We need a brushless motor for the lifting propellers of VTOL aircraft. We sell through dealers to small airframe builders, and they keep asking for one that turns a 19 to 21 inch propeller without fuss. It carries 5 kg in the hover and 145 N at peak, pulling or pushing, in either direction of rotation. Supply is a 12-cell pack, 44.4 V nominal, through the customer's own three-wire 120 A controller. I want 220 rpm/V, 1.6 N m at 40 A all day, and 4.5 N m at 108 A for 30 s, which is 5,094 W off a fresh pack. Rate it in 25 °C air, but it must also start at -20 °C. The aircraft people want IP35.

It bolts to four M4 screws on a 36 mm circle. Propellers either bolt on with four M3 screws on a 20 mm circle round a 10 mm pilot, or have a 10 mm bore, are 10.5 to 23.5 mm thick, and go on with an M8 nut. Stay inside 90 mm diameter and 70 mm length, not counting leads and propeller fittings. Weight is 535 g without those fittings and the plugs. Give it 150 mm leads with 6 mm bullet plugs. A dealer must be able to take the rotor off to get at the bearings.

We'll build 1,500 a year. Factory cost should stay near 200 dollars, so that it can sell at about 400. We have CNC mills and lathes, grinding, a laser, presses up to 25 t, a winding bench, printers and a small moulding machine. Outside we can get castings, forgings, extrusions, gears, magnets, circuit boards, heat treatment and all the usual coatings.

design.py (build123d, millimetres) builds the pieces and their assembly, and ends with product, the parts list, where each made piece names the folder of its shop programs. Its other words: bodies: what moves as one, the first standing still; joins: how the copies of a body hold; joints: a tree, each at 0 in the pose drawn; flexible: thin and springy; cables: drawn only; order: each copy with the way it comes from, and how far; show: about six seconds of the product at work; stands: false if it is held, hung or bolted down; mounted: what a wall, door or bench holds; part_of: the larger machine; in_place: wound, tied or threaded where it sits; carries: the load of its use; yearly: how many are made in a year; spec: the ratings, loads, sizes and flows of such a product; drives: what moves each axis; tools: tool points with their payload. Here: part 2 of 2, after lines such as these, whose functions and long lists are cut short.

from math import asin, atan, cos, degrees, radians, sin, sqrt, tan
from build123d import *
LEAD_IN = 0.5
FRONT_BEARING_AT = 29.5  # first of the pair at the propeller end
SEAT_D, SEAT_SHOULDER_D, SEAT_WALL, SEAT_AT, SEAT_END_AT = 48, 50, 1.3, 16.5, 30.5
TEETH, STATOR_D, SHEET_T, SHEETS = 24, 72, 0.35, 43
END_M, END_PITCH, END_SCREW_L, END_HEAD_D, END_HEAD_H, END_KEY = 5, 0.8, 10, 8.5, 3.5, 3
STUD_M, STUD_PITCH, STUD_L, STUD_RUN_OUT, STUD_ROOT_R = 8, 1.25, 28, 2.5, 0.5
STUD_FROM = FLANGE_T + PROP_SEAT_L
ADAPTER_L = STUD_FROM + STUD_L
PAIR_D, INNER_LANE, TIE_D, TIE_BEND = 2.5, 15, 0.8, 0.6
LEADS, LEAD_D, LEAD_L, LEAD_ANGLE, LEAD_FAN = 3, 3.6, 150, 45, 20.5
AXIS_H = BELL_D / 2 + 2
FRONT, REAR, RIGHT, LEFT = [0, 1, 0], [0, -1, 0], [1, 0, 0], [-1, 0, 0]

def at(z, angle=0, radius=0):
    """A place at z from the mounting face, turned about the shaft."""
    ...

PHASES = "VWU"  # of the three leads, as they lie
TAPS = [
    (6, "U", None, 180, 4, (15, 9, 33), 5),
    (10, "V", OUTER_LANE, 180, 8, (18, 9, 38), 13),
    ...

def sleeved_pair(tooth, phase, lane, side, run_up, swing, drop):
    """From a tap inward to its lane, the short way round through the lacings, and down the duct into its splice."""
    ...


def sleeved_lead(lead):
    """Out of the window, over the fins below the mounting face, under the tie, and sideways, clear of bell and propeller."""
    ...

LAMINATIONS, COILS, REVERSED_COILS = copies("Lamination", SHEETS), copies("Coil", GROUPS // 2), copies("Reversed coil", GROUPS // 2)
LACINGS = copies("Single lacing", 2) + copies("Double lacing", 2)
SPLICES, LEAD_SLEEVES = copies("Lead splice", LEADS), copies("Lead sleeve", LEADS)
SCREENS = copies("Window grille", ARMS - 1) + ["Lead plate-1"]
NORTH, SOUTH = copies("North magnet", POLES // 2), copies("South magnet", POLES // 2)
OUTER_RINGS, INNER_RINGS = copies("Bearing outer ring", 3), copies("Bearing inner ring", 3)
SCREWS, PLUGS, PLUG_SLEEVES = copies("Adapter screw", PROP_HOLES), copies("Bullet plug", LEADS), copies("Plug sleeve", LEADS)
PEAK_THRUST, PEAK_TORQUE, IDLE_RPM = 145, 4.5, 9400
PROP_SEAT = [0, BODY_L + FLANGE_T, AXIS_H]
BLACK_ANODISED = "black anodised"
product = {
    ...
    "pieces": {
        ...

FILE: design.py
        "Shim": {"bought": "shim ring 10 x 15 x 0.5", "material": "stainless steel 304", "finish": "stainless steel", "grams": 0.4},
        "Circlip": {"bought": "external circlip JIS B 2804 10 x 1", "material": "spring steel", "finish": "blackened steel", "grams": 0.4, "flexible": True},
        "Retainer": {"folder": "retainer", "material": "free-cutting steel 11SMnPb30", "finish": "blackened steel"},
        "Shaft screw": {"bought": "low-head socket screw DIN 7984 M5x10", "material": "bolt steel 23MnB4", "finish": "blackened steel", "grams": 2.8,
                        "threads": [{"male": True, "d": END_M, "pitch": END_PITCH, "from": [0, 0, 0], "to": [0, 0, -END_SCREW_L]}]},
        "Propeller adapter": {"folder": "propeller_adapter", "material": "aluminium 7075-T6", "finish": "aluminium",
                              "threads": [{"male": True, "d": STUD_M, "pitch": STUD_PITCH,
                                           "from": [0, 0, ADAPTER_L], "to": [0, 0, STUD_FROM + STUD_RUN_OUT]}]},
        "Adapter screw": {"bought": "ISO4762 M3x10", "finish": "blackened steel"},
        "Propeller washer": {"folder": "propeller_washer", "material": "aluminium 7075-T6", "finish": BLACK_ANODISED},
        "Propeller nut": {"bought": "ISO7040 M8"},
    },
    "bodies": {
        "stator": ["Base-1"],
        "rotor": ["Rotor cap-1", "Flux ring-1", *NORTH, *SOUTH, "End ring-1", "Balance putty-1", "Shaft-1", *INNER_RINGS,
                  "Wave spring-1", "Thrust washer-1", "Shim-1", "Circlip-1", "Retainer-1", "Shaft screw-1",
                  "Propeller adapter-1", *SCREWS, "Propeller washer-1", "Propeller nut-1"],
    },
    "joins": [
        *[[a, b, "glue"] for a, b in zip(LAMINATIONS, [*LAMINATIONS[1:], "Core coat-1"])],
        *[[sheet, "Base-1", "glue"] for sheet in LAMINATIONS[:round((SEAT_END_AT - LEAD_IN - SEAT_AT) / SHEET_T)]],
        ["End insulator-1", "Core coat-1", "glue"],
        *[[coil, "Core coat-1", "glue"] for coil in COILS + REVERSED_COILS],  # by the impregnating varnish, along every tooth flank
        *[[lacing, "End insulator-1", "tie"] for lacing in LACINGS],
        ["Stator pin-1", "Base-1", "glue"],
        *[[sleeve, other, "glue"] for sleeve, splice in zip(LEAD_SLEEVES, SPLICES) for other in (splice, "Base-1")],  # RTV silicone, 250 C
        ["Window liner-1", "Base-1", "glue"],
        *[[screen, "Base-1", "glue"] for screen in SCREENS],
        ["Lead tie-1", "Lead guard-1", "tie"],
        ["Lead tie-1", "Base-1", "tie"],
        *[[sleeve, plug, "glue"] for sleeve, plug in zip(PLUG_SLEEVES, PLUGS)],
        *[[ring, "Base-1", "press"] for ring in OUTER_RINGS],  # with retaining compound against heat
        ["Shaft-1", "Rotor cap-1", "press"],  # this and the next two are bonded as well
        ["Flux ring-1", "Rotor cap-1", "press"],
        ["End ring-1", "Flux ring-1", "press"],
        *[[magnet, "Flux ring-1", "glue"] for magnet in NORTH + SOUTH],
        ["Balance putty-1", "Rotor cap-1", "glue"],
        ["Shaft screw-1", "Shaft-1", "glue"],  # thread locker
        *[[screw, "Rotor cap-1", "glue"] for screw in SCREWS],  # thread locker
    ],
    "joints": [{"name": "rotor", "type": "hinge", "on": "stator", "moves": "rotor", "at": [0, FRONT_BEARING_AT, AXIS_H], "axis": FRONT}],
    "drives": [{"joint": "rotor", "by": [LAMINATIONS[SHEETS // 2], NORTH[0]], "rated": 1.6, "peak": PEAK_TORQUE,
                "speed": IDLE_RPM * 6, "brake": False}],
    "tools": [{"on": "Propeller adapter-1", "at": PROP_SEAT, "payload_kg": 5}],
    # Supply: 12 lithium cells, 44.4 V, through a separate 120 A controller; 40 A lasting, 108 A for 30 s.
    # Motor: the controller's outputs V, W and U reach Bullet plug-1, -2 and -3, then three leads of stranded AWG 10
    # (5.3 mm2, FEP, 200 C), Lead splice-1, -2 and -3, and from each splice two sleeved pairs to opposite taps of the winding.
    # Bunched in a boom at 40 C, a lead settles at 75 C with 40 A, and reaches 107 C after a further 30 s at 108 A.
    # Fuse and cell protection belong to the aircraft.
    # It has no brake, encoder, sensor or board: the controller reads back EMF, and throttle cut and battery disconnect stop it.
    "cables": [
        *[{"d": PAIR_D, "finish": "black rubber", "through": sleeved_pair(*tap)} for tap in TAPS],
        *[{"d": LEAD_D, "finish": "black rubber", "through": sleeved_lead(lead)} for lead in range(LEADS)],
    ],
    "order": [
        {"group": "wound stator", "steps": [
            {"put": LAMINATIONS[:1]},
            *[{"put": [sheet], "from": FRONT, "travel": 10} for sheet in LAMINATIONS[1:]],
            {"put": ["Core coat-1"], "in_place": "poured"},  # the powder melts onto the hot stack and cures there
            {"put": ["End insulator-1"], "from": FRONT, "travel": 10},
            {"put": COILS, "in_place": "wound"},
            {"put": REVERSED_COILS, "in_place": "wound"},
            {"put": LACINGS, "in_place": "tied"}]},  # then the whole is dipped in varnish and baked
        *[{"group": f"joint {phase}", "steps": [{"put": [splice]}, {"put": [sleeve], "from": REAR, "travel": 15}]}
          for phase, splice, sleeve in zip(PHASES, SPLICES, LEAD_SLEEVES)],
        {"group": "fixed link", "steps": [
            {"put": ["Base-1"]},
            {"put": [OUTER_RINGS[0], INNER_RINGS[0]], "from": REAR, "travel": 25},
            # the front two are picked for equal stand-out, so that they share the preload
            {"put": [OUTER_RINGS[1], INNER_RINGS[1]], "from": FRONT, "travel": 20},
            {"put": [OUTER_RINGS[2], INNER_RINGS[2]], "from": FRONT, "travel": 15},
            {"put": ["Window liner-1"], "from": REAR, "travel": 15},
            {"put": SCREENS, "from": FRONT, "travel": 35},
            {"put": ["Stator pin-1"], "from": FRONT, "travel": 25},
            {"put": ["@wound stator"], "from": FRONT, "travel": 35},
            # the splices are soldered and sleeved on the bench, and follow their leads into the duct
            *[{"put": [f"@joint {phase}"], "from": FRONT, "travel": 35} for phase in PHASES],
            {"put": ["Lead guard-1"], "from": list(Plane(at(0, LEAD_ANGLE)).x_dir), "travel": 15},
            {"put": ["Lead tie-1"], "in_place": "tied"}]},
        {"put": ["Rotor cap-1"]},
        {"put": ["Shaft-1"], "from": FRONT, "travel": 55},
        # from here to the shaft screw the bell stands on its nose, and every piece comes from above
        {"put": ["Flux ring-1"], "from": REAR, "travel": 30},
        {"put": NORTH, "from": REAR, "travel": 30},
        {"put": SOUTH, "from": REAR, "travel": 30},
        {"put": ["End ring-1"], "from": REAR, "travel": 15},
        {"put": ["Balance putty-1"], "in_place": "poured"},  # a paste, dabbed on where the balancer asks
        {"put": ["Wave spring-1"], "from": REAR, "travel": 40},
        {"put": ["Thrust washer-1"], "from": REAR, "travel": 40},
        {"put": ["@fixed link"], "from": REAR, "travel": 40},  # in a guide, and held down on the spring until the circlip is in
        {"put": ["Shim-1"], "from": REAR, "travel": 15},
        {"put": ["Circlip-1"], "from": REAR, "travel": 15},
        {"put": ["Retainer-1"], "from": REAR, "travel": 15},
        {"put": ["Shaft screw-1"], "from": REAR, "travel": 20},
        {"put": ["Propeller adapter-1"], "from": FRONT, "travel": 10},
        {"put": SCREWS, "from": FRONT, "travel": 55},
        {"put": ["Propeller washer-1"], "from": FRONT, "travel": 30},
        {"put": ["Propeller nut-1"], "from": FRONT, "travel": 25},
        {"put": PLUGS, "from": RIGHT, "travel": 15},
        {"put": PLUG_SLEEVES, "from": LEFT, "travel": 15},  # slid up their leads after soldering, and shrunk
    ],
    "show": [{"move": {"rotor": 180}, "seconds": 1.5}, {"move": {"rotor": 900}, "seconds": 3, "steady": True},
             {"move": {"rotor": 1080}, "seconds": 1.5}],
    "carries": [{"on": ["Propeller adapter-1"], "newtons": PEAK_THRUST, "way": FRONT}],
    "spec": {
        "grams": 535,
        "volts": 44.4, "watts": 5094,
        "ip": 35,
        "mates": [["Base-1", "PCD 36"], ["Base-1", "M4"], ["Rotor cap-1", "PCD 20"], ["Propeller adapter-1", "M8"]],
        "loads": [{"on": "Propeller adapter-1", "newtons": PEAK_THRUST, "way": FRONT, "at": PROP_SEAT},
                  {"joint": "rotor", "newton_metres": PEAK_TORQUE}],
    },
}
